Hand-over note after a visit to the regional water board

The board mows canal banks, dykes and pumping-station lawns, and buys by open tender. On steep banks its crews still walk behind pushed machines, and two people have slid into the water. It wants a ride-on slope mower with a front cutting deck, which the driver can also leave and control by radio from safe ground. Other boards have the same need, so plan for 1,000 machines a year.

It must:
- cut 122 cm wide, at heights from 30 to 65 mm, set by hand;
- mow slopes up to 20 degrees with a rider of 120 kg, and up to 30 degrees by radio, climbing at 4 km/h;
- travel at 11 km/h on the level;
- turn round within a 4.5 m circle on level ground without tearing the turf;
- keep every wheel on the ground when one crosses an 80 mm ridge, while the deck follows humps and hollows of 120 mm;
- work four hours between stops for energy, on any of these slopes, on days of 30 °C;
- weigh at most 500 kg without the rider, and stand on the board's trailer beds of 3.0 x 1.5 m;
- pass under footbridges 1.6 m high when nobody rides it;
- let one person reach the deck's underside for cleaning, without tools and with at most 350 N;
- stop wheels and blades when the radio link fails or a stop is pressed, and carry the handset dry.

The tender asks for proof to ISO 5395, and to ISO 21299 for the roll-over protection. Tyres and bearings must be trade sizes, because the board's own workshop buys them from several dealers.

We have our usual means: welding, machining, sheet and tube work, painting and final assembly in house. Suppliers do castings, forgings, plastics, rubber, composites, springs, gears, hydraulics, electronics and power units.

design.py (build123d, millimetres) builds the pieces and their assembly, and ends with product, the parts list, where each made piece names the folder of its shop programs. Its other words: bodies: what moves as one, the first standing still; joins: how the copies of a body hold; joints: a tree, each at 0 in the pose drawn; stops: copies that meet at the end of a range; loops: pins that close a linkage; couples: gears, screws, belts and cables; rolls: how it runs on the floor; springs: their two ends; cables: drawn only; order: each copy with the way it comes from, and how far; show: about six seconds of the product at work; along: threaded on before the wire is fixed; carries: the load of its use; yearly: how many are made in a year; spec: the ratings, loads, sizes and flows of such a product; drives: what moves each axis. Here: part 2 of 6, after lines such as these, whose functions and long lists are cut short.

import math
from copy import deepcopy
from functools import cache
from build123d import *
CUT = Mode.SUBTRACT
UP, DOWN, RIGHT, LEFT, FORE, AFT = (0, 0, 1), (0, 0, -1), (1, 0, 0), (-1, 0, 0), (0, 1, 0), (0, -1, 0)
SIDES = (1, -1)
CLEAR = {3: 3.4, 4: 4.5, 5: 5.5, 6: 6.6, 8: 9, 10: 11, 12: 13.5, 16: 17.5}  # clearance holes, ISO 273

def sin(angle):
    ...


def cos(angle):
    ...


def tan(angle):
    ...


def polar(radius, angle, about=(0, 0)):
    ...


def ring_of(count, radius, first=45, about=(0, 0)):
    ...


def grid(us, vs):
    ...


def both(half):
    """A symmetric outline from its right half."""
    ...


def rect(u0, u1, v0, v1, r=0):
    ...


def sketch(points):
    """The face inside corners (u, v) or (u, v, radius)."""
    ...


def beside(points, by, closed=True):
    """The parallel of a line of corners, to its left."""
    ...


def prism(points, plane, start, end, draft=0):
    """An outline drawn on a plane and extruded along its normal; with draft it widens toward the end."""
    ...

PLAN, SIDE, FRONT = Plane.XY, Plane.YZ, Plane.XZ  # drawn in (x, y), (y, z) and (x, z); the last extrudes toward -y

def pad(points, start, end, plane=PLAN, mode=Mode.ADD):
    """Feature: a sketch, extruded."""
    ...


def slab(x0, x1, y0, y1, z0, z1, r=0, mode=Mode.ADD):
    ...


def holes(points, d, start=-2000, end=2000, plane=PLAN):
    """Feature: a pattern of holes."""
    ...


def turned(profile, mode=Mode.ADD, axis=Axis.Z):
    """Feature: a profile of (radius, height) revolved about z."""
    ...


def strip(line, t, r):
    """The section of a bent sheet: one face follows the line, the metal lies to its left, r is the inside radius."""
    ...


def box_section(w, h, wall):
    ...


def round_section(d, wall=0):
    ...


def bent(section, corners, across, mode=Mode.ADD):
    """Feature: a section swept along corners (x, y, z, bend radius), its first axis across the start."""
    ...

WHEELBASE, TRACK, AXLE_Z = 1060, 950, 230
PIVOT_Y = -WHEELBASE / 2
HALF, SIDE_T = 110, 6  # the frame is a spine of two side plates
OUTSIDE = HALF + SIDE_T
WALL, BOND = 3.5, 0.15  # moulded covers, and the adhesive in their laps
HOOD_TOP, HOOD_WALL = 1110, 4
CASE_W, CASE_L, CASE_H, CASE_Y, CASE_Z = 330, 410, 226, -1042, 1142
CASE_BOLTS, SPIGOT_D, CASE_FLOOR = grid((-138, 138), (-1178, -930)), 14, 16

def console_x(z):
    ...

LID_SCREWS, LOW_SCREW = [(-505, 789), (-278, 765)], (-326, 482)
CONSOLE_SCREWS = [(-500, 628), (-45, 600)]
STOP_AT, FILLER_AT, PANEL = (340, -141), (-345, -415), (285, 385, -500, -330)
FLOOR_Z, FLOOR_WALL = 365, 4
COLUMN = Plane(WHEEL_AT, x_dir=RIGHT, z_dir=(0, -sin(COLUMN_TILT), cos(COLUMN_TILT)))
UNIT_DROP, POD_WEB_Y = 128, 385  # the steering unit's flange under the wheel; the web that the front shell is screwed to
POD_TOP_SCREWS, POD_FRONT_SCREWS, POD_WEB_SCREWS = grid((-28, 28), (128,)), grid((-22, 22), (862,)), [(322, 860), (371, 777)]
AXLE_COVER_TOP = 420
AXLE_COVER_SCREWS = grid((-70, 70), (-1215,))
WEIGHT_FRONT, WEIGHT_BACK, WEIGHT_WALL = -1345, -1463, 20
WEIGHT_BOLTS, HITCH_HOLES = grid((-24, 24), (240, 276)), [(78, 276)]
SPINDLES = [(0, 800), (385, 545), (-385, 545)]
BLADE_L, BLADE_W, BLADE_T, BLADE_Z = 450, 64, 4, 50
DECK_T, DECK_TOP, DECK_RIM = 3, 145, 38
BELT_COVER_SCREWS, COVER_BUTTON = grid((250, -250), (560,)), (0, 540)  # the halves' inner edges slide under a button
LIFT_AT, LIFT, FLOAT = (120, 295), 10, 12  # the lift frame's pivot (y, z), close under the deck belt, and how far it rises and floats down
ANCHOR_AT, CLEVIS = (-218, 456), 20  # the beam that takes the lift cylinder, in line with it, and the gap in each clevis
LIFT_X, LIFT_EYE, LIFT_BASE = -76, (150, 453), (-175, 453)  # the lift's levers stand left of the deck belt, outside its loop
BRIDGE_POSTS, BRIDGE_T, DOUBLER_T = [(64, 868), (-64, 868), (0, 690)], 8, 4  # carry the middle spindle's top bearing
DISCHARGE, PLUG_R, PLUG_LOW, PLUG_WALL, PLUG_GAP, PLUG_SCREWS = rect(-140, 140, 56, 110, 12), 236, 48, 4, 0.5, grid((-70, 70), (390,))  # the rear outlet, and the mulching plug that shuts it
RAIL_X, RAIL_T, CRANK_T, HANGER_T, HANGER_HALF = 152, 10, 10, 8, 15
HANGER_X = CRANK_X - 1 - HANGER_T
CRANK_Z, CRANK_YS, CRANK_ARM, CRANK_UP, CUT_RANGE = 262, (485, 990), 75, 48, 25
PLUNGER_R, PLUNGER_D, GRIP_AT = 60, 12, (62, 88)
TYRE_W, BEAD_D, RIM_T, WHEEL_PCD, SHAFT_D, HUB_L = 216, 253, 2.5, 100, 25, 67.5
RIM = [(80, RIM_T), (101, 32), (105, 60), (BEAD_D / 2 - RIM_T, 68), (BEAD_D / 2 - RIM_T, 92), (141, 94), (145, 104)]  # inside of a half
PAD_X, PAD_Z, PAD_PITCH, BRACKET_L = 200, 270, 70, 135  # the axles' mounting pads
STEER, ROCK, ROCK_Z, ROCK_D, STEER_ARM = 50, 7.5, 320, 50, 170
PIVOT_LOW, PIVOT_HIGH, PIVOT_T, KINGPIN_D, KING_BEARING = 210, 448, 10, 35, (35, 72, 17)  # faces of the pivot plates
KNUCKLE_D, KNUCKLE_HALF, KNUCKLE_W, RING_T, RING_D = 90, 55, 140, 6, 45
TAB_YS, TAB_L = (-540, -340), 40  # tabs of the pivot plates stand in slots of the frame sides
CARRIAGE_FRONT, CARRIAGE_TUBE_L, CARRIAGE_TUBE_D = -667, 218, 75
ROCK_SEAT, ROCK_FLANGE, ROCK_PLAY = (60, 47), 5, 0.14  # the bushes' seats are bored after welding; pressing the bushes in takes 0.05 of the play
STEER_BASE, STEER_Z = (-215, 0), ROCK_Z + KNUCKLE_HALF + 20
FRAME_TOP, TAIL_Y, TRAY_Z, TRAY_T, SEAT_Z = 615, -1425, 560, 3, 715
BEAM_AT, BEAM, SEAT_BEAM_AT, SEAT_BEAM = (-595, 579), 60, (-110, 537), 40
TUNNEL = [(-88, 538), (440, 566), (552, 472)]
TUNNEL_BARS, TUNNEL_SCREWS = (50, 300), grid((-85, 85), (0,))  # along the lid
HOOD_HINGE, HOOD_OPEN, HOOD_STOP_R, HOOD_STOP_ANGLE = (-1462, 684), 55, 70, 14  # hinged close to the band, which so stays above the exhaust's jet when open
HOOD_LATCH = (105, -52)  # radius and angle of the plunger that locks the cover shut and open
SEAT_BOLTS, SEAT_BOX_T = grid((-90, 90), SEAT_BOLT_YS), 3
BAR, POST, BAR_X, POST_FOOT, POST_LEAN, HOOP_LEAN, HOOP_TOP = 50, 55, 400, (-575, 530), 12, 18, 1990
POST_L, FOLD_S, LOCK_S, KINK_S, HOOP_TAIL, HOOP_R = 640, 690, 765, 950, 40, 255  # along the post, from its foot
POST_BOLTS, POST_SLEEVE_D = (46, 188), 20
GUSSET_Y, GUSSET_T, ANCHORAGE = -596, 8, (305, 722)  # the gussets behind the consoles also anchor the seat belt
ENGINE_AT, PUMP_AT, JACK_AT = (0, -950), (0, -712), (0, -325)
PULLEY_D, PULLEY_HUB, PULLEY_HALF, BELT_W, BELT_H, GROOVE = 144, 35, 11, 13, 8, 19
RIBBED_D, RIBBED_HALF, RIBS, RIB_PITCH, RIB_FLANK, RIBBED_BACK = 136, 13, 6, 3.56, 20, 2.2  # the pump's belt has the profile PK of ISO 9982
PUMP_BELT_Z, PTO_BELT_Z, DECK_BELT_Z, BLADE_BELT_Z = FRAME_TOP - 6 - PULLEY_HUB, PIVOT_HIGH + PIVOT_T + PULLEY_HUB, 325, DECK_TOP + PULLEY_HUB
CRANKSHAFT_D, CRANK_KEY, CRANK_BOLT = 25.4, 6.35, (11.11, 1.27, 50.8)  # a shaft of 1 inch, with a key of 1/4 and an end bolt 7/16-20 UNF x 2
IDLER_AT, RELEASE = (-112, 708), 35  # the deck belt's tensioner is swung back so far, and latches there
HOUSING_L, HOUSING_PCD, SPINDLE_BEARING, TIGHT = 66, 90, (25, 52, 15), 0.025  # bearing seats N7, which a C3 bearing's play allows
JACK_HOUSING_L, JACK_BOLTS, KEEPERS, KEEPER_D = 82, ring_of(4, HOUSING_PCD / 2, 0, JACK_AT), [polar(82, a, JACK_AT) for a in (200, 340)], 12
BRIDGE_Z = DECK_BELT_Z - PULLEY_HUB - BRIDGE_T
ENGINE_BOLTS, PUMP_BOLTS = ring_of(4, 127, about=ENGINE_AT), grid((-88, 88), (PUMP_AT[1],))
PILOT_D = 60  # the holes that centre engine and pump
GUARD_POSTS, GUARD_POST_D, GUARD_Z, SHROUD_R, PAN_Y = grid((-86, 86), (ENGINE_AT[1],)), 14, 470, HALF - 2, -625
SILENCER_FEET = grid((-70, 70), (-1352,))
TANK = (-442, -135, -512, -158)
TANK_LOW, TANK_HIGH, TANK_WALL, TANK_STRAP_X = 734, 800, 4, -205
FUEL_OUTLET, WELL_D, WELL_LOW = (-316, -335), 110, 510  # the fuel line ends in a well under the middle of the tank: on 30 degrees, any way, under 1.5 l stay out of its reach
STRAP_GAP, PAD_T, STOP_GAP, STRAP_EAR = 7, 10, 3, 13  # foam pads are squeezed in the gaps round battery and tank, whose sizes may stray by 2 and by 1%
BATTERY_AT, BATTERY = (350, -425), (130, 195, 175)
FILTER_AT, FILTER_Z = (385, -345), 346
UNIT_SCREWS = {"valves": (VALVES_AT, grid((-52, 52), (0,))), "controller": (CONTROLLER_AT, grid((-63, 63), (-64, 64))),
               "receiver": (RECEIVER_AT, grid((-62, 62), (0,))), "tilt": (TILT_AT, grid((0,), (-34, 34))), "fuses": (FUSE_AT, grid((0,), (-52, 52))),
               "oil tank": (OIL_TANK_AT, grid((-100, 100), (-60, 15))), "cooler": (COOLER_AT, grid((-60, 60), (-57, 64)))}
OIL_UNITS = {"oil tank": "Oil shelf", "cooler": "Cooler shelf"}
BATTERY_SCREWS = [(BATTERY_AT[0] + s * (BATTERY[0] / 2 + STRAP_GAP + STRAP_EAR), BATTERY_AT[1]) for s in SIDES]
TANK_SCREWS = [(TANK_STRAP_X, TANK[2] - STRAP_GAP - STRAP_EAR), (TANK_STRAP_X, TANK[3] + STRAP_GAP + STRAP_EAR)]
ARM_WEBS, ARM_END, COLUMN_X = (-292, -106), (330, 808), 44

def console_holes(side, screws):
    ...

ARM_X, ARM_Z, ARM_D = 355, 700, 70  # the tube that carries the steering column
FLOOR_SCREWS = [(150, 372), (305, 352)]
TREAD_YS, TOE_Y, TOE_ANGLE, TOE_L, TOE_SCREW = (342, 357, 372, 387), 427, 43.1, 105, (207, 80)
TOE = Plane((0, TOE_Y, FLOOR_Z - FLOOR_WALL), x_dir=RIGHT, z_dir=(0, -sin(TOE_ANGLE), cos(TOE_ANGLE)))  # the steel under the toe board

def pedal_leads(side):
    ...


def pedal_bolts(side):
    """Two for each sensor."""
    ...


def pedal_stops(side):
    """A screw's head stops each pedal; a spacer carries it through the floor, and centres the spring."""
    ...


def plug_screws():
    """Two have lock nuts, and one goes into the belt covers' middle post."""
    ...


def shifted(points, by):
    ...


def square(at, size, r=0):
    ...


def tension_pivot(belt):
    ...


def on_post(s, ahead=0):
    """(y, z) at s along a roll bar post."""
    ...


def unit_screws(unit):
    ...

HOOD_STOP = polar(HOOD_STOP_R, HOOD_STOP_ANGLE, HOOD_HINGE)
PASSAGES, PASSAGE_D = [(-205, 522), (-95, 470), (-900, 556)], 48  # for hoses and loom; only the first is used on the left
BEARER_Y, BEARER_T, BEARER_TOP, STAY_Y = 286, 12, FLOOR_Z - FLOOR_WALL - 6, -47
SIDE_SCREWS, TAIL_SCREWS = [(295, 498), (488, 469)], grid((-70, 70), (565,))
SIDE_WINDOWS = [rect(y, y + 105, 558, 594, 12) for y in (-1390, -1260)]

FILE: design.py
def make_frame_side():
    def notch(at, size):
        return [(at[0] - size / 2, FRAME_TOP), (at[0] - size / 2, at[1] - size / 2), (at[0] + size / 2, at[1] - size / 2)]
    beam, seat_beam, web = notch(BEAM_AT, BEAM), notch(SEAT_BEAM_AT, SEAT_BEAM), (ARM_WEBS[0] - 8.2, ARM_WEBS[0] + 0.2)
    top = [(TAIL_Y, 540), (TAIL_Y, 660), *shifted([(-16, -18, 15), (-16, 16, 15), (24, 16, 10)], HOOD_HINGE), (-1420, 712, 10), (-1332, 712, 12), (-1322, FRAME_TOP, 10), *beam, (beam[2][0], FRAME_TOP),
           (web[0], FRAME_TOP), (web[0], TRAY_Z), (web[1], TRAY_Z), (web[1], FRAME_TOP), *seat_beam, (seat_beam[2][0], TUNNEL[0][1] - 0.1), (*TUNNEL[1], 8), TUNNEL[2]]
    bottom = [(545, 455), (420, 335, 30), (190, 330, 30), (70, 266, 20), (-70, 266, 20), (-240, 180, 30), (-585, 180, 10), (-585, 228, 8), (-400, 228, 25), (-385, 362, 15),
              (-232, 362, 25), (-232, 432, 25), (-590, 432, 10), (-645, GUARD_Z - 2, 30), (-975, GUARD_Z - 2, 40), (-1140, 540, 60)]  # rises over the rear tyres' sweep
    with BuildPart() as p:
        pad(top + bottom, 0, SIDE_T)
        holes([LIFT_EYE, LIFT_BASE], 30)  # the lift cylinder's pins go in here
        slab(BEARER_Y - BEARER_T - 0.1, BEARER_Y + 0.1, 300, BEARER_TOP, 0, SIDE_T, mode=CUT)
        holes(SIDE_SCREWS, 8)
        for y, z in grid(TAB_YS, (PIVOT_LOW - PIVOT_T, PIVOT_HIGH)):
            slab(y - TAB_L / 2 - 0.15, y + TAB_L / 2 + 0.15, z - 0.2, z + PIVOT_T + 0.2, 0, SIDE_T, mode=CUT)
        for window in SIDE_WINDOWS:
            pad(window, 0, SIDE_T, mode=CUT)
        holes(PASSAGES, PASSAGE_D)
        holes([HOOD_HINGE], 10.2)
        holes([HOOD_STOP], 8.2)
        holes([polar(HOOD_LATCH[0], HOOD_LATCH[1] + turn, HOOD_HINGE) for turn in (0, HOOD_OPEN)], 7.5)
    return p.part


def make_engine_plate():
    with BuildPart() as p:
        slab(-HALF, HALF, TAIL_Y, BEAM_AT[0] + BEAM / 2, 0, 6)
        holes([ENGINE_AT, PUMP_AT], PILOT_D)
        holes(GUARD_POSTS, GUARD_POST_D + 0.2)
        slab(-75, 75, -1305, -1125, 0, 6, 30, CUT)
        holes(ENGINE_BOLTS + PUMP_BOLTS + [tension_pivot("pump")], CLEAR[10])
        holes(SILENCER_FEET, CLEAR[8])
    return p.part


def make_tail_plate():
    with BuildPart() as p:
        pad(both([(120, 516, 10), (158, 545, 10), (158, 658, 6)]), 0, 4)
        pad(rect(-32, 32, 615, 680, 6), 0, 4, mode=CUT)  # tail pipe
        for s in SIDES:
            pad(rect(s * 55, s * 100, 626, 642, 7), 0, 4, mode=CUT)
        holes(grid((-132, 132), (580,)), 24)
        holes(TAIL_SCREWS, CLEAR[10])
    return p.part


def pivot_plate(front):
    """Feature: a plate round the kingpin, with its tabs. Each is bored singly, and a mandrel holds the two bores in line for welding."""
    pad(both([*front, (HALF, PIVOT_Y - 50), (50, PIVOT_Y - 70, 30)]), 0, PIVOT_T)
    for y in TAB_YS:
        slab(1 - OUTSIDE, OUTSIDE - 1, y - TAB_L / 2, y + TAB_L / 2, 0, PIVOT_T)


def make_upper_pivot_plate():
    """Also carries the jackshaft, its belt keepers and the tunnel belt's tensioner."""
    with BuildPart() as p:
        pivot_plate([(HALF, JACK_AT[1] + 62)])
        holes([(0, PIVOT_Y)], KINGPIN_D + 0.1)
        holes([JACK_AT], 60.5)
        holes(JACK_BOLTS, CLEAR[8])
        holes(KEEPERS, 8)
        holes([tension_pivot("pto")], 10)
        holes([(35, -435)], 70)
    return p.part


def make_lower_pivot_plate():
    with BuildPart() as p:
        pivot_plate([(HALF, JACK_AT[1] + 25)])
        slab(-88, 88, JACK_AT[1] - 85, JACK_AT[1] + 100, 0, PIVOT_T, 55, CUT)  # the jackshaft's pulley and the keepers come up through it
        holes([(0, PIVOT_Y)], RING_D + 0.1)
    return p.part


KEEPER_LOW = DECK_BELT_Z - PULLEY_HALF - 6


def make_belt_keeper():
    """Stands 4 off the pulley's rim, so that the belt can't leave its groove. It is screwed on from below, after the belt."""
    return ring(CLEAR[8], KEEPER_D, PIVOT_HIGH - KEEPER_LOW)


def tube(w, h, wall, length):
    with BuildPart() as p:
        extrude(box_section(w, h, wall), length)
    return p.part


BRACKET_T = 12
BRACKET_X = BAR_X - POST / 2 - BRACKET_T


def make_cross_beam():
    return tube(BEAM, BEAM, 3, 2 * BRACKET_X)


def make_seat_beam():
    return tube(SEAT_BEAM, SEAT_BEAM, 3, 660)


def make_post_bracket():
    with BuildPart() as p:
        pad([(-640, 535, 10), (-552, 535, 10), (-552, 625, 20), (*on_post(220, 25), 12), (*on_post(220, -30), 12), (-640, 620, 20)], 0, BRACKET_T)
        holes([on_post(s) for s in POST_BOLTS], 12)
    return p.part


def make_post_gusset():
    foot = BEAM_AT[1] + BEAM / 2
    with BuildPart() as p:
        pad([(BRACKET_X, foot), (BRACKET_X, 745), (282, 745, 20), (245, foot)], 0, GUSSET_T)
        holes([ANCHORAGE], CLEAR[12])
    return p.part


def make_axle_bracket():
    with BuildPart() as p:
        pad(strip([(-70, 65), (-70, 0), (70, 0), (70, 65)], 6, 8), 0, BRACKET_L, SIDE)
        holes(grid((PAD_X - OUTSIDE,), (-PAD_PITCH / 2, PAD_PITCH / 2)), CLEAR[12])
    return p.part


def lift_lug(top):
    with BuildPart() as p:
        pad([(-76, PAD_Z - 2), (LIFT_AT[0] + 28, PAD_Z - 2, 24), (LIFT_AT[0] + 28, LIFT_AT[1] + 28, 24), *top, (-76, 340, 5)], 0, 10)
        holes([LIFT_AT], 16)
    return p.part


def make_right_lift_lug():
    return lift_lug([(76, 340, 10)])


def make_left_lift_lug():
    """Also takes the outer end of the steering cylinder's clevis."""
    return lift_lug([(76, STEER_Z + 26, 6), (-28, STEER_Z + 26, 6)])


def make_anchor_beam():
    return tube(SEAT_BEAM, SEAT_BEAM, 3, 2 * HALF)


def make_lift_anchor():
    (y, z), nose = ANCHOR_AT, LIFT_BASE[0] + 24
    with BuildPart() as p:
        pad([(y - 32, z - 32, 8), (y + 20, z - 32, 20), (nose, LIFT_BASE[1] - 22, 16), (nose, LIFT_BASE[1] + 22, 16), (y + 20, z + 32, 20), (y - 32, z + 32, 8)], 0, 10)
        pad(square(ANCHOR_AT, SEAT_BEAM + 0.4, 5), 0, 10, mode=CUT)
        holes([LIFT_BASE], 16)
    return p.part


def make_steering_anchor():
    with BuildPart() as p:
        slab(-OUTSIDE - BRACKET_L, -OUTSIDE, STEER_BASE[1] - 22, 70, 0, 10)
        holes([STEER_BASE], 16)
        holes([(-PAD_X, PAD_PITCH / 2)], 28)  # for the socket on the axle's bolt
    return p.part


def on_tunnel(along):
    """The underside of the belt tunnel's lid."""
    start, way = Vector(0, *TUNNEL[0]), (Vector(0, *TUNNEL[1]) - Vector(0, *TUNNEL[0])).normalized()
    return Plane(start + way * along, x_dir=RIGHT, z_dir=Vector(RIGHT).cross(way))


def make_tunnel():
    nose, slope = Vector(0, *TUNNEL[1]), Vector(0, *TUNNEL[2]) - Vector(0, *TUNNEL[1])
    with BuildPart() as p:
        pad(strip(TUNNEL, 3, 6), -OUTSIDE, OUTSIDE, SIDE)
        for along in TUNNEL_BARS:
            holes(TUNNEL_SCREWS, CLEAR[6], -10, 10, on_tunnel(along))
        holes([(0, 0)], 20, -10, 10, Plane(nose + slope * 0.57, z_dir=Vector(RIGHT).cross(slope)))
    return p.part


def make_tunnel_bar():
    with BuildPart() as p:
        slab(-HALF, HALF, -15, 15, 0, 6)
        holes(TUNNEL_SCREWS, 6)
    return p.part


def make_tank_stop():
    with BuildPart() as p:
        pad(both([(30, 0), (30, 50, 8)]), 0, 3)
    return p.part


def make_battery_stop():
    with BuildPart() as p:
        pad(both([(28, 0), (28, 36, 4)]), 0, 3)
    return p.part


def floor_plate(side):
    """Lies under the whole footboard and step, and is bent up under the toe board."""
    top = FLOOR_Z - FLOOR_WALL
    flip = lambda points: [(side * x, *rest) for x, *rest in points]
    with BuildPart() as p:
        pad(flip([(OUTSIDE, 205), (325, 205, 10), (345, 225, 10), (445, 225, 10), (445, 305, 10), (340, 400, 20), (235, 412, 8), (235, TOE_Y - 5), (OUTSIDE, TOE_Y - 5)]), top - 6, top)
        pad(strip([polar(TOE_L, TOE_ANGLE, (TOE_Y, top)), (TOE_Y, top), (TOE_Y - 10, top)], 6, 8), side * OUTSIDE, side * 235, SIDE)
        pad(flip(rect(136, 180, 10, 70, 6)), -10, 1, TOE, CUT)  # the rear crank and its hanger come up in these two
        pad(flip(rect(126, 157, 388, 417, 4)), top - 6, top, mode=CUT)
        holes(flip([TOE_SCREW]), 6, -10, 1, TOE)
        pad(flip(rect(210, 270, 338, 388, 12)), top - 6, top, mode=CUT)
        holes(flip(FLOOR_SCREWS) + pedal_bolts(side) + pedal_stops(side), 6)
        holes(pedal_leads(side), 14)
    return p.part


def make_right_floor_plate():
    return floor_plate(1)


def make_left_floor_plate():
    return floor_plate(-1)


def make_floor_bearer():
    """One piece from step to step: it passes through notches in both frame sides and arches over the deck belt, so that a foot's moment doesn't bend the sides."""
    top = BEARER_TOP
    with BuildPart() as p:
        pad(both([(HALF, 458, 4), (HALF, top), (440, top), (440, top - 10, 4), (300, top - 25, 20), (205, top - 25, 20), (OUTSIDE + 10, top - 40, 10), (80, top - 40, 8), (80, 392, 20), (52, 420, 20)]), 0, BEARER_T)
    return p.part


def make_mudguard_stay():
    with BuildPart() as p:
        pad([(OUTSIDE, 530), (450, 530, 5), (450, 515, 5), (OUTSIDE, 480)], 0, 5)
    return p.part


SHELF_FRONT, SHELF_X = GUSSET_Y - GUSSET_T - 2, 350


def make_oil_shelf():
    """Welded along the frame side and onto the cross beam."""
    with BuildPart() as p:
        pad([(-OUTSIDE, SHELF_FRONT), (-SHELF_X, SHELF_FRONT, 5), (-SHELF_X, -870, 15), (-OUTSIDE, -960)], 0, 3)
        slab(-300, -175, -835, -695, 0, 3, 25, CUT)
        holes(unit_screws("oil tank"), CLEAR[6])
    return p.part


def make_cooler_shelf():
    """The pump's hoses go down through its notch."""
    with BuildPart() as p:
        pad([(172, SHELF_FRONT), (SHELF_X - 15, SHELF_FRONT, 5), (SHELF_X - 15, -808, 15), (OUTSIDE, -850), (OUTSIDE, -745), (172, -745, 15)], 0, 3)
        slab(205, 285, -780, -690, 0, 3, 20, CUT)
        holes(unit_screws("cooler"), CLEAR[6])
    return p.part


def make_filter_bracket():
    with BuildPart() as p:
        pad([(OUTSIDE, -382), (FILTER_AT[0] + 42, -368, 10), (FILTER_AT[0] + 42, -322, 10), (OUTSIDE, -305)], 0, 6)
        holes(shifted(grid((-25, 25), (0,)), FILTER_AT), CLEAR[8])
    return p.part


def tray_screws(side):
    return [at for at in BATTERY_SCREWS + TANK_SCREWS + [at for unit in UNIT_SCREWS if unit not in OIL_UNITS for at in unit_screws(unit)] if at[0] * side > 0]


def tray(side, windows):
    """Carries what a console hides; the console is screwed to its flange, and the lid to two tongues of it."""
    flange = [(console_x(z) - WALL - 0.1, z) for z in (TRAY_Z - TRAY_T, 805)]
    tongues = [corner for y, z in LID_SCREWS for corner in ((y - 16, 645), (y - 14, z + 10), (y + 14, z + 10), (y + 24, 645, 8))]
    section = strip([(OUTSIDE, TRAY_Z - TRAY_T), *flange], TRAY_T, 4)
    back, front = BEAM_AT[0] + BEAM / 2, SEAT_BEAM_AT[0] + SEAT_BEAM / 2
    with BuildPart() as p:
        pad([(side * x, z, r) for x, z, r in section], 10, -back, FRONT)
        for x0, x1, y0, y1 in ((100, 272, front, 20), (358, 500, back - 5, -526), (440, 500, -28, 20)):
            pad(rect(side * x0, side * x1, y0, y1), 500, 700, mode=CUT)
        pad([(-600, 645), *tongues, (20, 645), (20, 820), (-600, 820)], -500, 500, SIDE, CUT)
        for window in windows:
            slab(*window, 500, 700, WINDOW_R, CUT)  # for hoses and cables
        if side < 0:
            holes([FUEL_OUTLET], WELL_D + 24)
        holes(tray_screws(side), CLEAR[6])
        console_holes(side, CONSOLE_SCREWS + LID_SCREWS)
    return p.part


def make_console_stay():
    """Hangs under a tray, behind the console's lowest screw."""
    with BuildPart() as p:
        pad(rect(-13, 13, -13, TRAY_Z - TRAY_T - LOW_SCREW[1] + 0.2), -12, 0)
        holes([(0, 0)], 6)
    return p.part


RIGHT_WINDOW, LEFT_WINDOW, WINDOW_R = (306, 386, -281, -143), (-325, -285, -88, -50), 12


def make_right_tray():
    return tray(1, [(158, 226, -530, -450), (150, 235, -420, -325), RIGHT_WINDOW])


def make_left_tray():
    return tray(-1, [LEFT_WINDOW])


def make_seat_box():
    with BuildPart() as p:
        pad(strip([(HALF + 5, FRAME_TOP), (HALF + 5, SEAT_Z), (-HALF - 5, SEAT_Z), (-HALF - 5, FRAME_TOP)], SEAT_BOX_T, 4), 92, 645, FRONT)
        holes(SEAT_BOLTS, CLEAR[8])
        slab(-76, 76, -590, -150, 700, 730, 30, CUT)
    return p.part


def make_apron():
    with BuildPart() as p:
        pad(both([(246, TRAY_Z), (246, 742, 10), (135, 742, 10), (120, SEAT_Z)]), 0, 2)
    return p.part


def arm_web(foot):
    with BuildPart() as p:
        pad([*foot, (ARM_X + 80, TRAY_Z), (ARM_X + 48, ARM_Z + 48, 40), (ARM_X - 48, ARM_Z + 48, 40), (ARM_X - 58, FRAME_TOP - 10, 20)], 0, 8)
        holes([(ARM_X, ARM_Z)], ARM_D + 0.4)
        holes([(ARM_X + 10, 610)], 40)
    return p.part


def make_front_arm_web():
    """Its foot stands over the seat beam."""
    return arm_web([(200, TRAY_Z + 15, 5), (200, TRAY_Z)])


def make_rear_arm_web():
    """Its foot runs through notches in both frame sides."""
    return arm_web([(OUTSIDE, FRAME_TOP), (-OUTSIDE, FRAME_TOP), (-OUTSIDE, TRAY_Z)])


ARM_PATH = [(ARM_X, -312, ARM_Z), (ARM_X, 205, ARM_Z, 140), (150, *ARM_END, 140), (-COLUMN_X - 10, *ARM_END)]
ARM_HOLES, ARM_HOLE_D = [((ARM_X, -210, ARM_Z), DOWN), ((0, *ARM_END), UP)], 40


def make_column_arm():
    """Also carries the steering hoses and the lamp's cable."""
    with BuildPart() as p:
        bent(round_section(ARM_D, 3), ARM_PATH, RIGHT)
        for mouth, way in ARM_HOLES:
            holes([(0, 0)], ARM_HOLE_D, 0, ARM_D, Plane(mouth, z_dir=way))
    return p.part


def make_column_plate():
    seat = [tuple(COLUMN.from_local_coords((0, v, -UNIT_DROP)))[1:] for v in (-38, 78)]
    with BuildPart() as p:
        pad([*seat, (200, 950, 30), (POD_WEB_Y + 4, 884), (POD_WEB_Y + 4, 770, 20), (345, 748, 30), (240, 802, 30), (150, 930, 30)], 0, 6)
        holes([ARM_END], ARM_D + 0.4)
        holes(POD_WEB_SCREWS, CLEAR[6])
    return p.part


UNIT_BOLTS = ring_of(4, 32)


def make_unit_plate():
    with BuildPart() as p:
        pad(both([(COLUMN_X + 6, -40), (COLUMN_X + 6, 85), (42, 142, 8)]), 0, 4)
        holes([(0, 0)], 30)
        holes(UNIT_BOLTS, CLEAR[6])
        holes(POD_TOP_SCREWS, 5.5)
    return p.part


def make_pod_web():
    with BuildPart() as p:
        pad(strip([(COLUMN_X, POD_WEB_Y - 76), (COLUMN_X, POD_WEB_Y + 4), (-COLUMN_X, POD_WEB_Y + 4), (-COLUMN_X, POD_WEB_Y - 76)], 4, 4), 766, 878)
        pad([(300, 760), (352, 760), (352, 776, 6), (ARM_END[0] + 39, 793, 15), (ARM_END[0] + 39, ARM_END[1] + 39, 30), (300, ARM_END[1] + 39)], -50, 50, SIDE, CUT)  # round the arm
        holes(POD_FRONT_SCREWS, 5.5, plane=FRONT)
        holes(POD_WEB_SCREWS, 6, plane=SIDE)
    return p.part


STRAP_T, STRAP_R = 2, 2


def hat_line(span, high):
    half, top, foot = span / 2 + STRAP_GAP, high + STRAP_GAP, STRAP_EAR + 12
    return [(-half - foot, 0), (-half, 0), (-half, top), (half, top), (half, 0), (half + foot, 0)]


def hat(span, high, wide):
    """A strap over a box, with a screw in each foot."""
    with BuildPart() as p:
        pad(strip(hat_line(span, high), STRAP_T, STRAP_R), -wide / 2, wide / 2, FRONT)
        holes([(s * (span / 2 + STRAP_GAP + STRAP_EAR), 0) for s in SIDES], CLEAR[6])
    return p.part


def make_battery_strap():
    return hat(BATTERY[0], BATTERY[2], 30)


def make_tank_strap():
    return hat(TANK[3] - TANK[2], TANK_LOW - TRAY_Z, 40)


NECK_D, NECK_BORE, NECK_TOP, NECK_THREAD = 60, 45, 888, 14


def tank_body(inset):
    x0, x1, y0, y1 = TANK
    section = [(x0, TRAY_Z, 25), (x1, TRAY_Z, 25), (x1, TANK_LOW, 25), (-262, TANK_LOW, -18), (-282, TANK_HIGH, 25), (x0, TANK_HIGH, 25)]
    with BuildPart() as p:
        pad([(x, z, abs(r - inset)) for x, z, r in beside(section, inset)], -y1 + inset, -y0 - inset, FRONT)
        fillet([e for f in p.faces().filter_by(Axis.Y) for e in f.edges()], 14 - inset)
        r, root, top = NECK_D / 2 - inset, TANK_HIGH - inset, NECK_TOP - NECK_THREAD - inset
        add(Solid.revolve(FRONT * sketch([(0, root - 10), (38, root - 10), (38, root), (r, root, 6 + inset), (r, top), (0, top)]), 360, Axis.Z).moved(Location(FILLER_AT)))
        r, floor, low = WELL_D / 2 - inset, TRAY_Z + inset, WELL_LOW + inset
        well = [(0, low), (r - 4, low, 14 - inset), (r, floor, 6 + inset), (WELL_D / 2 + 12, floor), (WELL_D / 2 + 12, floor + 10), (0, floor + 10)]
        add(Solid.revolve(FRONT * sketch(well), 360, Axis.Z).moved(Location(FUEL_OUTLET)))
    return p.part


def make_fuel_tank():
    with BuildPart() as p:
        add(tank_body(0))
        add(tank_body(TANK_WALL), mode=CUT)
        holes([FILLER_AT], NECK_BORE, NECK_TOP - NECK_THREAD - 10, NECK_TOP)
        holes([FUEL_OUTLET], 14, TANK_HIGH - 10, TANK_HIGH + 5)  # for the fuel line's bush
    return p.part


GUARD = [(96, 2), (105, 13)]


def spun(inside, t, hole):
    """Feature: a spun dish, from its inside profile."""
    turned(strip([(hole / 2, inside[0][1]), *inside][::-1], t, 4))


def make_clutch_guard():
    with BuildPart() as p:
        spun(GUARD, 2, 40)
        holes(shifted(GUARD_POSTS, (0, -ENGINE_AT[1])), CLEAR[8])
    return p.part


SHROUD_LOW = GUARD_Z + 18


def make_clutch_shroud():
    """Closes the belt tunnel behind the clutch."""
    with BuildPart() as p:
        turned(rect(SHROUD_R, HALF, 0, FRAME_TOP - 6 - SHROUD_LOW))
        slab(-200, 200, 0, 200, 0, 200, mode=CUT)
    return p.part


def make_belt_pan():
    """Closes the belt tunnel from below."""
    with BuildPart() as p:
        slab(1 - HALF, HALF - 1, ENGINE_AT[1] - 16, PAN_Y + 19, 0, 2, 8)
        holes([ENGINE_AT], 120)
        holes(GUARD_POSTS, CLEAR[8])
        holes(shifted(TUNNEL_SCREWS, (0, PAN_Y)), CLEAR[6])
    return p.part


GUARD_POST_L = FRAME_TOP - 1 - GUARD_Z - 2


def ring(bore, d, length):
    with BuildPart() as p:
        turned(rect(bore / 2, d / 2, 0, length))
    return p.part


def sleeve_profile(bore, d, length, lead=0.5):
    return [(bore / 2 + lead, 0), (d / 2 - lead, 0), (d / 2, lead), (d / 2, length - lead), (d / 2 - lead, length), (bore / 2 + lead, length), (bore / 2, length - lead), (bore / 2, lead)]


def sleeve(bore, d, length, lead=0.5):
    with BuildPart() as p:
        turned(sleeve_profile(bore, d, length, lead))
    return p.part


def blind(d, depth, end, way):
    """The profile of a tapped blind hole in a shaft's end, from its mouth to the drill's point."""
    core = d - PITCH[d]
    return [(d / 2, end), (d / 2, end + way * depth), (core / 2, end + way * depth), (core / 2, end + way * (depth + 5)), (0, end + way * (depth + 5 + core / 2 / tan(59)))]


PITCH = {3: 0.5, 4: 0.7, 5: 0.8, 6: 1, 8: 1.25, 10: 1.5, 12: 1.75, 16: 2}


CLUTCH_TAB, TAB_PLAY = 44, 2  # the tab's height above the clutch's groove, and its free play round the posts


def make_guard_post():
    """Stands in a hole of the engine plate. It has no shoulder: the clutch's tab is free along it."""
    with BuildPart() as p:
        turned([*blind(8, 18, 0, 1)[::-1], (GUARD_POST_D / 2, 0), (GUARD_POST_D / 2, GUARD_POST_L), (0, GUARD_POST_L)])
    return p.part


# ---------------------------------------------------------------- engine cover's carrier, case tray

CARRIER_Y, CARRIER_TOP, HOOD_LUG_T = -1452, HOOD_TOP - HOOD_WALL, 10
CARRIER = [(-905, CARRIER_TOP), (-1204, CARRIER_TOP), (CARRIER_Y, 835), (CARRIER_Y, 704)]


def make_hood_carrier():
    """Also the heat shield between silencer and grille."""
    slope = Plane((0, *CARRIER[1]), x_dir=RIGHT, z_dir=Vector(RIGHT).cross(Vector(0, *CARRIER[2]) - Vector(0, *CARRIER[1])))
    with BuildPart() as p:
        pad(strip(CARRIER, 3, 6), -158, 158, SIDE)
        for s in SIDES:
            pad(rect(s * 132, s * 170, 25, 600, 10), -200, 200, slope, CUT)
        slab(-100, 100, -1150, -960, 1090, 1120, 20, CUT)
        pad(rect(-100, 100, 60, 190, 20), -10, 10, slope, CUT)
        holes(CASE_BOLTS, CLEAR[8], 1090, 1120)
    return p.part


def make_hood_lug():
    """Runs up under the carrier as its rib. The head of a screw runs in its slot, and stops the cover shut and open."""
    outer, inner = ([(y - HOOD_HINGE[0], z - HOOD_HINGE[1], r) for y, z, *_ in beside(CARRIER, by, False)] for by, r in ((3, 8), (25, 30)))
    foot = [(outer[-1][0], 16), (-16, 16, 15), (-16, -16, 15), (40, -18, 6), (40, -88, 16), (66, -106, 16), (88, -84, 20), (90, 32, 24), (inner[-1][0] + 14, 48, 20)]
    with BuildPart() as p:
        pad([(outer[0][0] - 5, outer[0][1]), *outer[1:3], *foot, *inner[2:0:-1], (outer[0][0] - 5, outer[0][1] - 10, 4)], 0, HOOD_LUG_T)
        with BuildSketch():
            SlotArc(Edge.make_circle(HOOD_STOP_R, start_angle=HOOD_STOP_ANGLE - HOOD_OPEN, end_angle=HOOD_STOP_ANGLE), 13.2)
        extrude(amount=HOOD_LUG_T, mode=CUT)
        holes([(0, 0)], 12)
        holes([polar(*HOOD_LATCH)], PLUNGER_D)
    return p.part


ROOF_Z = HOOD_TOP + BOND + WALL


def make_case_tray():
    with BuildPart() as p:
        pad(strip([(-905, ROOF_Z + 3), (-905, CASE_Z), (-1203, CASE_Z), (-1203, ROOF_Z + 3)], 2, 2), -118, 118, SIDE)
        slab(-158, 158, -1195, -913, CASE_Z - 2, CASE_Z, 8)
        holes(CASE_BOLTS, SPIGOT_D + 0.5)
    return p.part


def make_case_spacer():
    """Its spigots pass through the cover and through the case's floor, so that the bolt pulls steel on steel."""
    r, roof, tray, top = SPIGOT_D / 2, *(z - CARRIER_TOP for z in (ROOF_Z, CASE_Z - 2, CASE_Z + CASE_FLOOR))
    with BuildPart() as p:
        turned([(4.5, 0), (r - 0.5, 0), (r, 0.5), (r, roof), (12, roof), (12, tray), (r, tray), (r, top - 0.5), (r - 0.5, top), (4.5, top)])
    return p.part


# ---------------------------------------------------------------- roll bar; a post's z runs along it

def make_post():
    with BuildPart() as p:
        extrude(box_section(POST, POST, 3), POST_L)
        holes(grid((0,), POST_BOLTS), POST_SLEEVE_D, plane=SIDE)
    return p.part


def make_post_sleeve():
    """Takes the bolt's pull through the hollow post."""
    return ring(13, POST_SLEEVE_D, POST)


def make_hinge_cheek():
    with BuildPart() as p:
        pad([(-22, POST_L - 75, 6), (22, POST_L - 75, 6), (34, POST_L, 20), (34, LOCK_S + 26, 8), (-32, LOCK_S + 26, 22), (-32, POST_L, 20)], 0, 6)
        holes(grid((0,), (FOLD_S, LOCK_S)), 12.5)
    return p.part


def make_hinge_stop():
    """The hoop's leg lies on its face when raised, and its tail meets the lower edge when folded."""
    with BuildPart() as p:
        slab(-POST / 2, POST / 2, FOLD_S + BAR / 2, LOCK_S + 20, 0, 6)
    return p.part


HOOP_KINK = on_post(KINK_S)
HOOP_PATH = both([(BAR_X, *on_post(FOLD_S - HOOP_TAIL)), (BAR_X, *HOOP_KINK, HOOP_R), (BAR_X, HOOP_KINK[0] + (HOOP_TOP - HOOP_KINK[1]) * tan(HOOP_LEAN), HOOP_TOP, HOOP_R)])
HOOP_CORNER = 12


def make_hoop():
    section = Face(sketch(square((0, 0), BAR, HOOP_CORNER)).outer_wire(), [sketch(square((0, 0), BAR - 6, HOOP_CORNER - 3)).outer_wire()])
    with BuildPart() as p:
        bent(section, HOOP_PATH, RIGHT)
        holes([on_post(s) for s in (FOLD_S, LOCK_S)], 12.2, plane=SIDE)
    return p.part


# ---------------------------------------------------------------- knuckle and rear carriage

KNUCKLE_L = PIVOT_HIGH - PIVOT_LOW - 2 * RING_T
KINGPIN_FLOAT = 3  # the sleeve stands so far out of the lower plate, and slides in it: the plates' spacing may stray by 2
KINGPIN_L = PIVOT_HIGH - PIVOT_LOW + 2 * PIVOT_T


def make_kingpin():
    r = KINGPIN_D / 2 - 0.01
    with BuildPart() as p:
        turned([(0, 8), (24, 8), (25, 7), (25, 0), (r, 0), (r, 1 - KINGPIN_L), (r - 1, -KINGPIN_L), *blind(12, 26, -KINGPIN_L, 1)])
    return p.part


def make_kingpin_ring():
    return sleeve(KINGPIN_D + 1, RING_D, RING_T)

def make_kingpin_sleeve():
    return sleeve(KINGPIN_D + 0.05, RING_D, RING_T + PIVOT_T + KINGPIN_FLOAT)


def make_kingpin_spacer():
    return sleeve(KINGPIN_D + 1, RING_D, KNUCKLE_L - 2 * KING_BEARING[2])


def seated(d, bore, seat, depth, length, stock):
    """The profile of a tube with a seat in each end; stock is left in the seats until it is welded."""
    r, lead = seat / 2 - stock, 0.5 + stock
    return [(r + lead, 0), (d / 2 - 1, 0), (d / 2, 1), (d / 2, length - 1), (d / 2 - 1, length), (r + lead, length), (r, length - lead), (r, length - depth), (bore / 2, length - depth),
            (bore / 2, depth), (r, depth), (r, lead)]


def make_knuckle_tube(stock=0):
    with BuildPart() as p:
        turned(seated(KNUCKLE_D, 66, KING_BEARING[1] - TIGHT, KING_BEARING[2], KNUCKLE_L, stock))
    return p.part


KNUCKLE_WEBS, KNUCKLE_BACK = (-56, -120), CARRIAGE_FRONT + ROCK_FLANGE - PIVOT_Y


KNUCKLE_TAIL = KNUCKLE_BACK - 18  # both plates reach over the carriage's web, as its stops
BLOCK_X, BLOCK = -105, 40


def make_steering_arm():
    half = KNUCKLE_W / 2
    with BuildPart() as p:
        pad([(half, KNUCKLE_TAIL), (half, 60, 55), (-50, 60, 55), (-STEER_ARM - 24, 22, 20), (-STEER_ARM - 24, -22, 20), (-half, -55, 20), (-half, KNUCKLE_TAIL)], 0, 10)
        holes([(0, 0)], KNUCKLE_D + 0.4)
        holes([(-STEER_ARM, 0)], 16)
    return p.part


def make_steering_block():
    with BuildPart() as p:
        pad(square((0, 0), BLOCK), 0, CLEVIS)
    return p.part


def make_steering_cheek():
    with BuildPart() as p:
        pad([(BLOCK_X + 14, -26, 4), (BLOCK_X + 14, 26, 4), (-STEER_ARM - 24, 22, 20), (-STEER_ARM - 24, -22, 20)], 0, 10)
        holes([(-STEER_ARM, 0)], 16)
    return p.part


def make_knuckle_plate():
    with BuildPart() as p:
        pad(both([(KNUCKLE_W / 2, KNUCKLE_TAIL), (KNUCKLE_W / 2, 60, 55)]), 0, 10)
        holes([(0, 0)], KNUCKLE_D + 0.4)
    return p.part


def make_knuckle_web():
    with BuildPart() as p:
        slab(6 - KNUCKLE_W / 2, KNUCKLE_W / 2 - 6, -KNUCKLE_HALF, KNUCKLE_HALF, 0, 12)
        holes([(0, 0)], ROCK_D + 0.2)
    return p.part


ROCK_SHAFT_Y = PIVOT_Y - 50
ROCK_SHAFT_L = ROCK_SHAFT_Y - CARRIAGE_FRONT + CARRIAGE_TUBE_L + ROCK_FLANGE + 0.4


def make_rock_shaft():
    r = (ROCK_D - ROCK_PLAY) / 2
    with BuildPart() as p:
        turned([(0, 0), (r - 1, 0), (r, 1), (r, ROCK_SHAFT_L - 1), (r - 1, ROCK_SHAFT_L), *blind(12, 26, ROCK_SHAFT_L, -1)])
    return p.part


def make_carriage_tube(stock=0):
    with BuildPart() as p:
        turned(seated(CARRIAGE_TUBE_D, 55, *ROCK_SEAT, CARRIAGE_TUBE_L, stock))
    return p.part


def make_thrust_washer():
    return ring(CLEAR[12], 70, 8)


def make_end_washer():
    return ring(CLEAR[12], 50, 5)


def make_hub_washer():
    return ring(CLEAR[10], 40, 5)


ROCK_STOP = KNUCKLE_HALF * cos(ROCK) - KNUCKLE_W / 2 * sin(ROCK)  # the web's edges meet the knuckle's plates
CARRIAGE_WEBS = (CARRIAGE_FRONT - 3, CARRIAGE_FRONT - CARRIAGE_TUBE_L + 20)
TAIL_FACE = WEIGHT_BACK + WEIGHT_WALL
TOOLING_HOLES = [(-740, 320), (-1390, 245)]  # hold a side plate while its edges are broken


def make_carriage_web():
    with BuildPart() as p:
        slab(-HALF, HALF, -ROCK_STOP, ROCK_STOP, 0, 10)
        holes([(0, 0)], CARRIAGE_TUBE_D + 0.4)
    return p.part


def make_carriage_side():
    y = -WHEELBASE
    with BuildPart() as p:
        pad([(CARRIAGE_WEBS[0] + 4, 258, 5), (CARRIAGE_WEBS[0] + 4, 372, 5), (-900, 372, 40), (-970, 345, 40), (-1290, 345, 20), (-1335, 290, 20), (TAIL_FACE + 10, 290), (TAIL_FACE + 10, 200),
             (y - 110, 200, 20), (y - 50, 266, 20), (y + 50, 266, 20), (y + 100, 232, 20), (-850, 232, 40)], 0, SIDE_T)
        holes([(-1230, 272), (-935, 300)], 50)
        holes(TOOLING_HOLES, CLEAR[6])
    return p.part


def make_carriage_tail():
    with BuildPart() as p:
        slab(-OUTSIDE, OUTSIDE, 198, 294, 0, 10, 6)
        holes(WEIGHT_BOLTS + HITCH_HOLES, 10)
    return p.part


def make_cover_bridge():
    top = AXLE_COVER_TOP - WALL
    with BuildPart() as p:
        pad(strip([(HALF, 322), (HALF, top), (-HALF, top), (-HALF, 322)], 4, 4), 1195, 1235, FRONT)
        holes(AXLE_COVER_SCREWS, CLEAR[6])
    return p.part


# ---------------------------------------------------------------- wheels, pulleys, spindles

KEY_W, KEY_H, KEY_L, HUB_KEY_L, HUB_KEY_AT = 8, 7, 22, 56, 33  # DIN 6885 A


def keyway_size(bore):
    """Its width, and how far its floor lies from the axis."""
    return (CRANK_KEY, bore / 2 + 2.9) if bore == CRANKSHAFT_D else (KEY_W, bore / 2 + 3.3)


def keyway(bore, start=-200):
    """Feature: a broached keyway toward +x."""
    wide, floor = keyway_size(bore)
    slab(0, floor, -wide / 2, wide / 2, start, 200, mode=CUT)


def key_seat(z, d=SHAFT_D, length=KEY_L):
    """Feature: a milled seat for a key, toward +x."""
    with BuildSketch(SIDE.offset(d / 2 - 4)) as seat:
        with Locations((0, z)):
            SlotOverall(length, keyway_size(d)[0], rotation=90)
    extrude(seat.sketch, 6, dir=RIGHT, mode=CUT)


VALVE_AT, VALVE_HOLE = Plane(((RIM[1][0] + RIM[2][0]) / 2, 0, (RIM[1][1] + RIM[2][1]) / 2), x_dir=FORE, z_dir=(RIM[1][1] - RIM[2][1], 0, RIM[2][0] - RIM[1][0])), 11.5


def make_inner_rim():
    with BuildPart() as p:
        spun(RIM, RIM_T, 60.5)
        holes(ring_of(4, WHEEL_PCD / 2), CLEAR[12])
    return p.part


def make_outer_rim():
    with BuildPart() as p:
        add(make_inner_rim())
        holes([(0, 0)], VALVE_HOLE, -6, 3, VALVE_AT)
    return p.part


def hub_profile():
    """z = 0 is the face that carries the rim."""
    r, back, pilot = SHAFT_D / 2, 2 * RIM_T - HUB_L, 2 * RIM_T
    return [(r + 0.5, back), (21, back), (22, back + 1), (22, back + 25), (24.4, back + 25), (25, -14, 5), (65, -12), (65, -1), (64, 0), (30, 0), (30, pilot - 1), (29, pilot), (r + 0.5, pilot), (r, pilot - 0.5), (r, back + 0.5)]


def make_hub():
    with BuildPart() as p:
        turned(hub_profile())
        keyway(SHAFT_D)
        holes(ring_of(4, WHEEL_PCD / 2), 12)
    return p.part


def v_rim():
    """For a belt of section A."""
    R, lip = PULLEY_D / 2, BELT_W / 2 + 0.05
    root = lip - 12 * tan(GROOVE)
    return [(R, -PULLEY_HALF), (R, -lip), (R - 12, -root), (R - 12, root), (R, lip), (R, PULLEY_HALF)]


def ribs(lip, deep):
    """The row of a ribbed belt's or pulley's flanks, as (inward, z)."""
    root = lip - deep * tan(RIB_FLANK)
    return [(u, (k - (RIBS - 1) / 2) * RIB_PITCH + v) for k in range(RIBS) for u, v in ((0, -lip), (deep, -root), (deep, root), (0, lip))]


def ribbed_rim():
    R = RIBBED_D / 2
    return [(R, -RIBBED_HALF), *[(R - u, z) for u, z in ribs(1.55, 3)], (R, RIBBED_HALF)]


def pulley_profile(bore, rim):
    """z = 0 is the middle of the belt, and the hub ends at -z."""
    r, (R, h) = bore / 2, rim[-1]
    return [(r + 0.5, -PULLEY_HUB), (16.3, -PULLEY_HUB), (16.3, 2 - PULLEY_HUB), (21, 2 - PULLEY_HUB), (21, -13), (23.4, -13), (24, h - 9, 4), (R - 20, h - 9, 4), (R - 18, -h), *rim,
            (r + 0.5, h), (r, h - 0.5), (r, 0.5 - PULLEY_HUB)]


def pulley(bore, rim):
    with BuildPart() as p:
        turned(pulley_profile(bore, rim))
        keyway(bore)
    return p.part


def make_pulley():
    return pulley(SHAFT_D, v_rim())


def make_pump_pulley():
    return pulley(SHAFT_D, ribbed_rim())


def make_engine_pulley():
    return pulley(CRANKSHAFT_D, ribbed_rim())


def housing_profile(length=HOUSING_L, spigot=DECK_T):
    """z = 0 is the flange's face."""
    seat, wide, low = (SPINDLE_BEARING[1] - TIGHT) / 2, SPINDLE_BEARING[2], -length
    return [(seat + 0.5, low), (31, low), (31.5, low + 0.5), (31.5, low + 20), (34, low + 20), (35, -15, 4), (55, -14), (55, 0), (30, 0), (30, spigot - 0.5), (29.5, spigot),
            (seat + 0.5, spigot), (seat, spigot - 0.5), (seat, spigot - wide), (23, spigot - wide), (23, low + wide), (seat, low + wide), (seat, low + 0.5)]


def housing(length, spigot):
    with BuildPart() as p:
        turned(housing_profile(length, spigot))
        holes(ring_of(4, HOUSING_PCD / 2), 8)
    return p.part


def make_spindle_housing():
    return housing(HOUSING_L, DECK_T)


def make_jackshaft_housing():
    """Reaches from pulley to pulley."""
    return housing(JACK_HOUSING_L, PIVOT_T)


def make_bearing_spacer():
    return sleeve(26, 32, HOUSING_L + DECK_T - 2 * SPINDLE_BEARING[2])


def make_jackshaft_spacer():
    return sleeve(26, 32, JACK_HOUSING_L + PIVOT_T - 2 * SPINDLE_BEARING[2])


TOP_BEARING, TOP_BEARING_BOLTS = (30, 68), grid((0,), (-45, 45))  # bore, and the hole that its flanges lie in
COLLAR_SCREW = 18  # the locking screw, under the bridge


def make_pulley_spacer():
    """Its upper half sits on the spindle and is the journal of the top bearing; the lower half is relieved."""
    bore, journal, length = (SHAFT_D + 0.02) / 2, (TOP_BEARING[0] - 0.02) / 2, DECK_BELT_Z - BLADE_BELT_Z - PULLEY_HUB - PULLEY_HALF
    with BuildPart() as p:
        turned([(bore + 0.2, 0), (journal - 0.2, 0), (journal - 0.2, length / 2 - 1), (journal, length / 2), (journal, length - 0.5), (journal - 0.5, length),
                (bore + 0.3, length), (bore, length - 0.3), (bore, length / 2), (bore + 0.2, length / 2 - 1)])
    return p.part


HOUSING_Z = DECK_TOP - DECK_T
KEY_DROP = 12  # a key's middle, from its pulley's groove toward the hub


def spindle_top(groove):
    """The profile of a spindle's upper end, which stops short of its pulley's face."""
    top, r = groove + PULLEY_HALF - 1, SHAFT_D / 2
    return [(r, top - 1), (r - 1, top), *blind(10, 22, top, -1)]


def blade_spindle(*belts):
    low, grooves = BLADE_Z + BLADE_T - HOUSING_Z, [z - HOUSING_Z for z in belts]
    with BuildPart() as p:
        turned([*blind(12, 26, low, 1)[::-1], (24, low), (25, low + 1), (25, low + 10), (16, low + 16), (16, -HOUSING_L), (SHAFT_D / 2, -HOUSING_L), *spindle_top(grooves[-1])])
        for z in grooves:
            key_seat(z - KEY_DROP)
    return p.part


def make_outer_spindle():
    return blade_spindle(BLADE_BELT_Z)


def make_middle_spindle():
    return blade_spindle(BLADE_BELT_Z, DECK_BELT_Z)


def make_jackshaft():
    r, groove = SHAFT_D / 2, DECK_BELT_Z - PIVOT_HIGH
    low = groove - PULLEY_HALF + 1
    with BuildPart() as p:
        turned([*blind(10, 22, low, 1)[::-1], (r - 1, low), (r, low + 1), (r, groove + PULLEY_HUB), (16, groove + PULLEY_HUB), (16, -JACK_HOUSING_L), (r, -JACK_HOUSING_L), *spindle_top(PTO_BELT_Z - PIVOT_HIGH)])
        key_seat(groove + KEY_DROP)
        key_seat(PTO_BELT_Z - PIVOT_HIGH - KEY_DROP)
    return p.part


BLADE_EDGE, BLADE_BEVEL, WING, WING_W, WING_SKEW, WING_ANGLE, WING_R = 120, 30, 115, 30, 18, 30, 12  # the wing's bend starts so far from the tip, and slants


def wing_section(angle, beyond=0):
    """The blank across its slanting bend, so many degrees round it and so far along the wing: corners as (across, up, along the bend)."""
    axis = (-(WING_R + BLADE_T) * tan(WING_ANGLE / 2), WING_R + BLADE_T)
    flat_at = axis[0] + math.radians(angle) * (WING_R + 0.43 * BLADE_T) + beyond
    inner, outer = (polar(beyond, angle, polar(r, angle - 90, axis)) for r in (WING_R - 2, WING_R + BLADE_T + 2))
    edge, tip = flat_at / tan(WING_SKEW), (WING - flat_at * sin(WING_SKEW)) / cos(WING_SKEW)
    return [(*inner, edge), (*outer, edge), (*outer, tip), (*inner, tip)]


def make_blade():
    """Turns clockwise seen from above: each end has a bevel in front, and its rear corner is bent up on a slant as a wing, so the edge has no notch."""
    end, half = BLADE_L / 2 - 3, BLADE_W / 2
    sections = [wing_section(0), wing_section(WING_ANGLE), wing_section(WING_ANGLE, WING_W)]
    with BuildPart() as p:
        slab(-end, end, -half, half, 0, BLADE_T)
        for s in SIDES:
            fold = Plane((s * (end - WING), s * half, 0), x_dir=(s * sin(WING_SKEW), s * cos(WING_SKEW), 0), z_dir=(s * cos(WING_SKEW), -s * sin(WING_SKEW), 0))
            blank = Solid.make_loft([Wire.make_polygon([fold.from_local_coords(corner) for corner in section]) for section in sections], ruled=True)
            pad(rect(sections[0][0][0], 60, -1, 10), -40, 160, fold, CUT)
            add(prism(strip([(-5, 0), (0, 0), polar(50, WING_ANGLE)], BLADE_T, WING_R), fold, -40, 160) & blank)
            pad([(-s * half, 0), (s * (2 * BLADE_T / tan(BLADE_BEVEL) - half), 2 * BLADE_T), (-s * half, 2 * BLADE_T)], s * (end - BLADE_EDGE), s * end, SIDE, CUT)
        holes([(0, 0)], 12.3)
    return p.part


# ---------------------------------------------------------------- deck shell and deck frame

DECK_PLAN = both([(627, 303, 235), (627, 731, 235), (252, 832, 120), (154, 1042, 235)])  # inside of the wall at the top
DECK_DRAFT, DECK_EDGE_R, DECK_LIP = 3, 28, 32
EDGE_BREAK = 0.4  # of cut edges that a hand meets


def deck_wall(lip):
    """The inside of the shell across its wall, as (outward, z)."""
    return [(-50, DECK_TOP - DECK_T, 0), (0, DECK_TOP - DECK_T, DECK_EDGE_R), ((DECK_TOP - DECK_T - DECK_RIM) * tan(DECK_DRAFT), DECK_RIM, 8 + DECK_T), (lip, DECK_RIM, 0)]


def deck_outside(lip):
    return [(u, z, r) for (u, z, _), r in zip(beside(deck_wall(lip), DECK_T, False), (0, DECK_EDGE_R + DECK_T, 8, 0))]


def round_deck(section, low, high):
    """Feature: a section swept round the deck's plan, and the middle filled between two heights."""
    plan = [(0, DECK_PLAN[0][1], 0), *DECK_PLAN]
    sweep(Plane((0, DECK_PLAN[0][1], 0), x_dir=AFT, z_dir=LEFT) * sketch(section), sketch(plan).outer_wire())
    pad([(x, y, r + (45 if r < 200 else -45)) for x, y, r in beside(DECK_PLAN, 45)], low, high)


def deck_holes():
    """Pierced after pressing: diameter and places."""
    return {60.5: SPINDLES, CLEAR[8]: [at for spindle in SPINDLES for at in ring_of(4, HOUSING_PCD / 2, about=spindle)], CLEAR[10]: [tension_pivot("blade"), IDLER_AT, *BRIDGE_POSTS], CLEAR[6]: BELT_COVER_SCREWS + plug_screws()}


def make_deck_shell():
    with BuildPart() as p:
        lip = [(DECK_LIP, DECK_RIM + EDGE_BREAK), (DECK_LIP, DECK_RIM + DECK_T - EDGE_BREAK)]
        round_deck(deck_wall(DECK_LIP - EDGE_BREAK) + lip + deck_outside(DECK_LIP - EDGE_BREAK)[::-1], DECK_TOP - DECK_T, DECK_TOP)
        for d, where in deck_holes().items():
            holes(where, d)
        pad(DISCHARGE, -DECK_PLAN[0][1] - 10, -DECK_PLAN[0][1] + 15, FRONT, CUT)
    return p.part


DOUBLER_HALF, DOUBLER_FRONT, HANGER_PLAY = 150, 942, 0.2


def make_doubler():
    """Spreads the pull of both belts over the shell, and carries it to the front hangers, which are welded into its slots, against their ends."""
    inner, outer, back = HANGER_X - HANGER_PLAY, HANGER_X + HANGER_T + HANGER_PLAY, CRANK_YS[1] - CRANK_ARM - HANGER_HALF
    slot = [(outer, DOUBLER_FRONT, 2), (outer, back), (inner, back), (inner, DOUBLER_FRONT, 2)]
    with BuildPart() as p:
        pad(both([(30, 655, 20), (86, 745, 20), (86, 800, 40), (DOUBLER_HALF, 870, 20), (DOUBLER_HALF, DOUBLER_FRONT, 4), *slot]), 0, DOUBLER_T)
        holes(SPINDLES[:1], 60.5)
        holes(ring_of(4, HOUSING_PCD / 2, about=SPINDLES[0]), CLEAR[8])
        holes(BRIDGE_POSTS, CLEAR[10])
    return p.part


BRIDGE_POST_L = BRIDGE_Z - DECK_TOP - DOUBLER_T


def make_bridge_post():
    return tapped_bar(22, BRIDGE_POST_L, 10, 22)


def make_bridge():
    """Carries the top bearing and the deck belt's tensioner. It is screwed down last, where the spindle has centred it."""
    x, y = tension_pivot("deck")
    with BuildPart() as p:
        pad([(x - 22, y - 22, 18), (x + 22, y - 22, 18), (62, 765, 30), (80, 884, 14), (-80, 884, 14), (-62, 765, 30)], 0, BRIDGE_T)
        holes(SPINDLES[:1], TOP_BEARING[1])
        holes([(x, y), *shifted(TOP_BEARING_BOLTS, SPINDLES[0])], 10)
        holes(BRIDGE_POSTS, CLEAR[10])
    return p.part


BUMPER_D, BUMPER_PLATE_T = 16, 2
BUMPER_PATH = [(652, 500, 0), (652, 735, 0, 80), (545, 872, 0, 60), (262, 882, 0)]


def make_bumper():
    with BuildPart() as p:
        bent(round_section(BUMPER_D), BUMPER_PATH, RIGHT)
    return p.part


def make_bumper_plate():
    """Fills the corner between the bumper and the shell's lip."""
    lip = [(x, y, r + (DECK_LIP if r > 200 else -DECK_LIP)) for x, y, r in beside(DECK_PLAN, -DECK_LIP)]
    with BuildPart() as p:
        pad([(600, 670), (BUMPER_PATH[0][0] + 4, 670), *[(x + 4, y + 3, r) for x, y, _, r in BUMPER_PATH[1:3]], (320, 884), (320, 670)], 0, BUMPER_PLATE_T)
        pad(lip, 0, BUMPER_PLATE_T, mode=CUT)
    return p.part
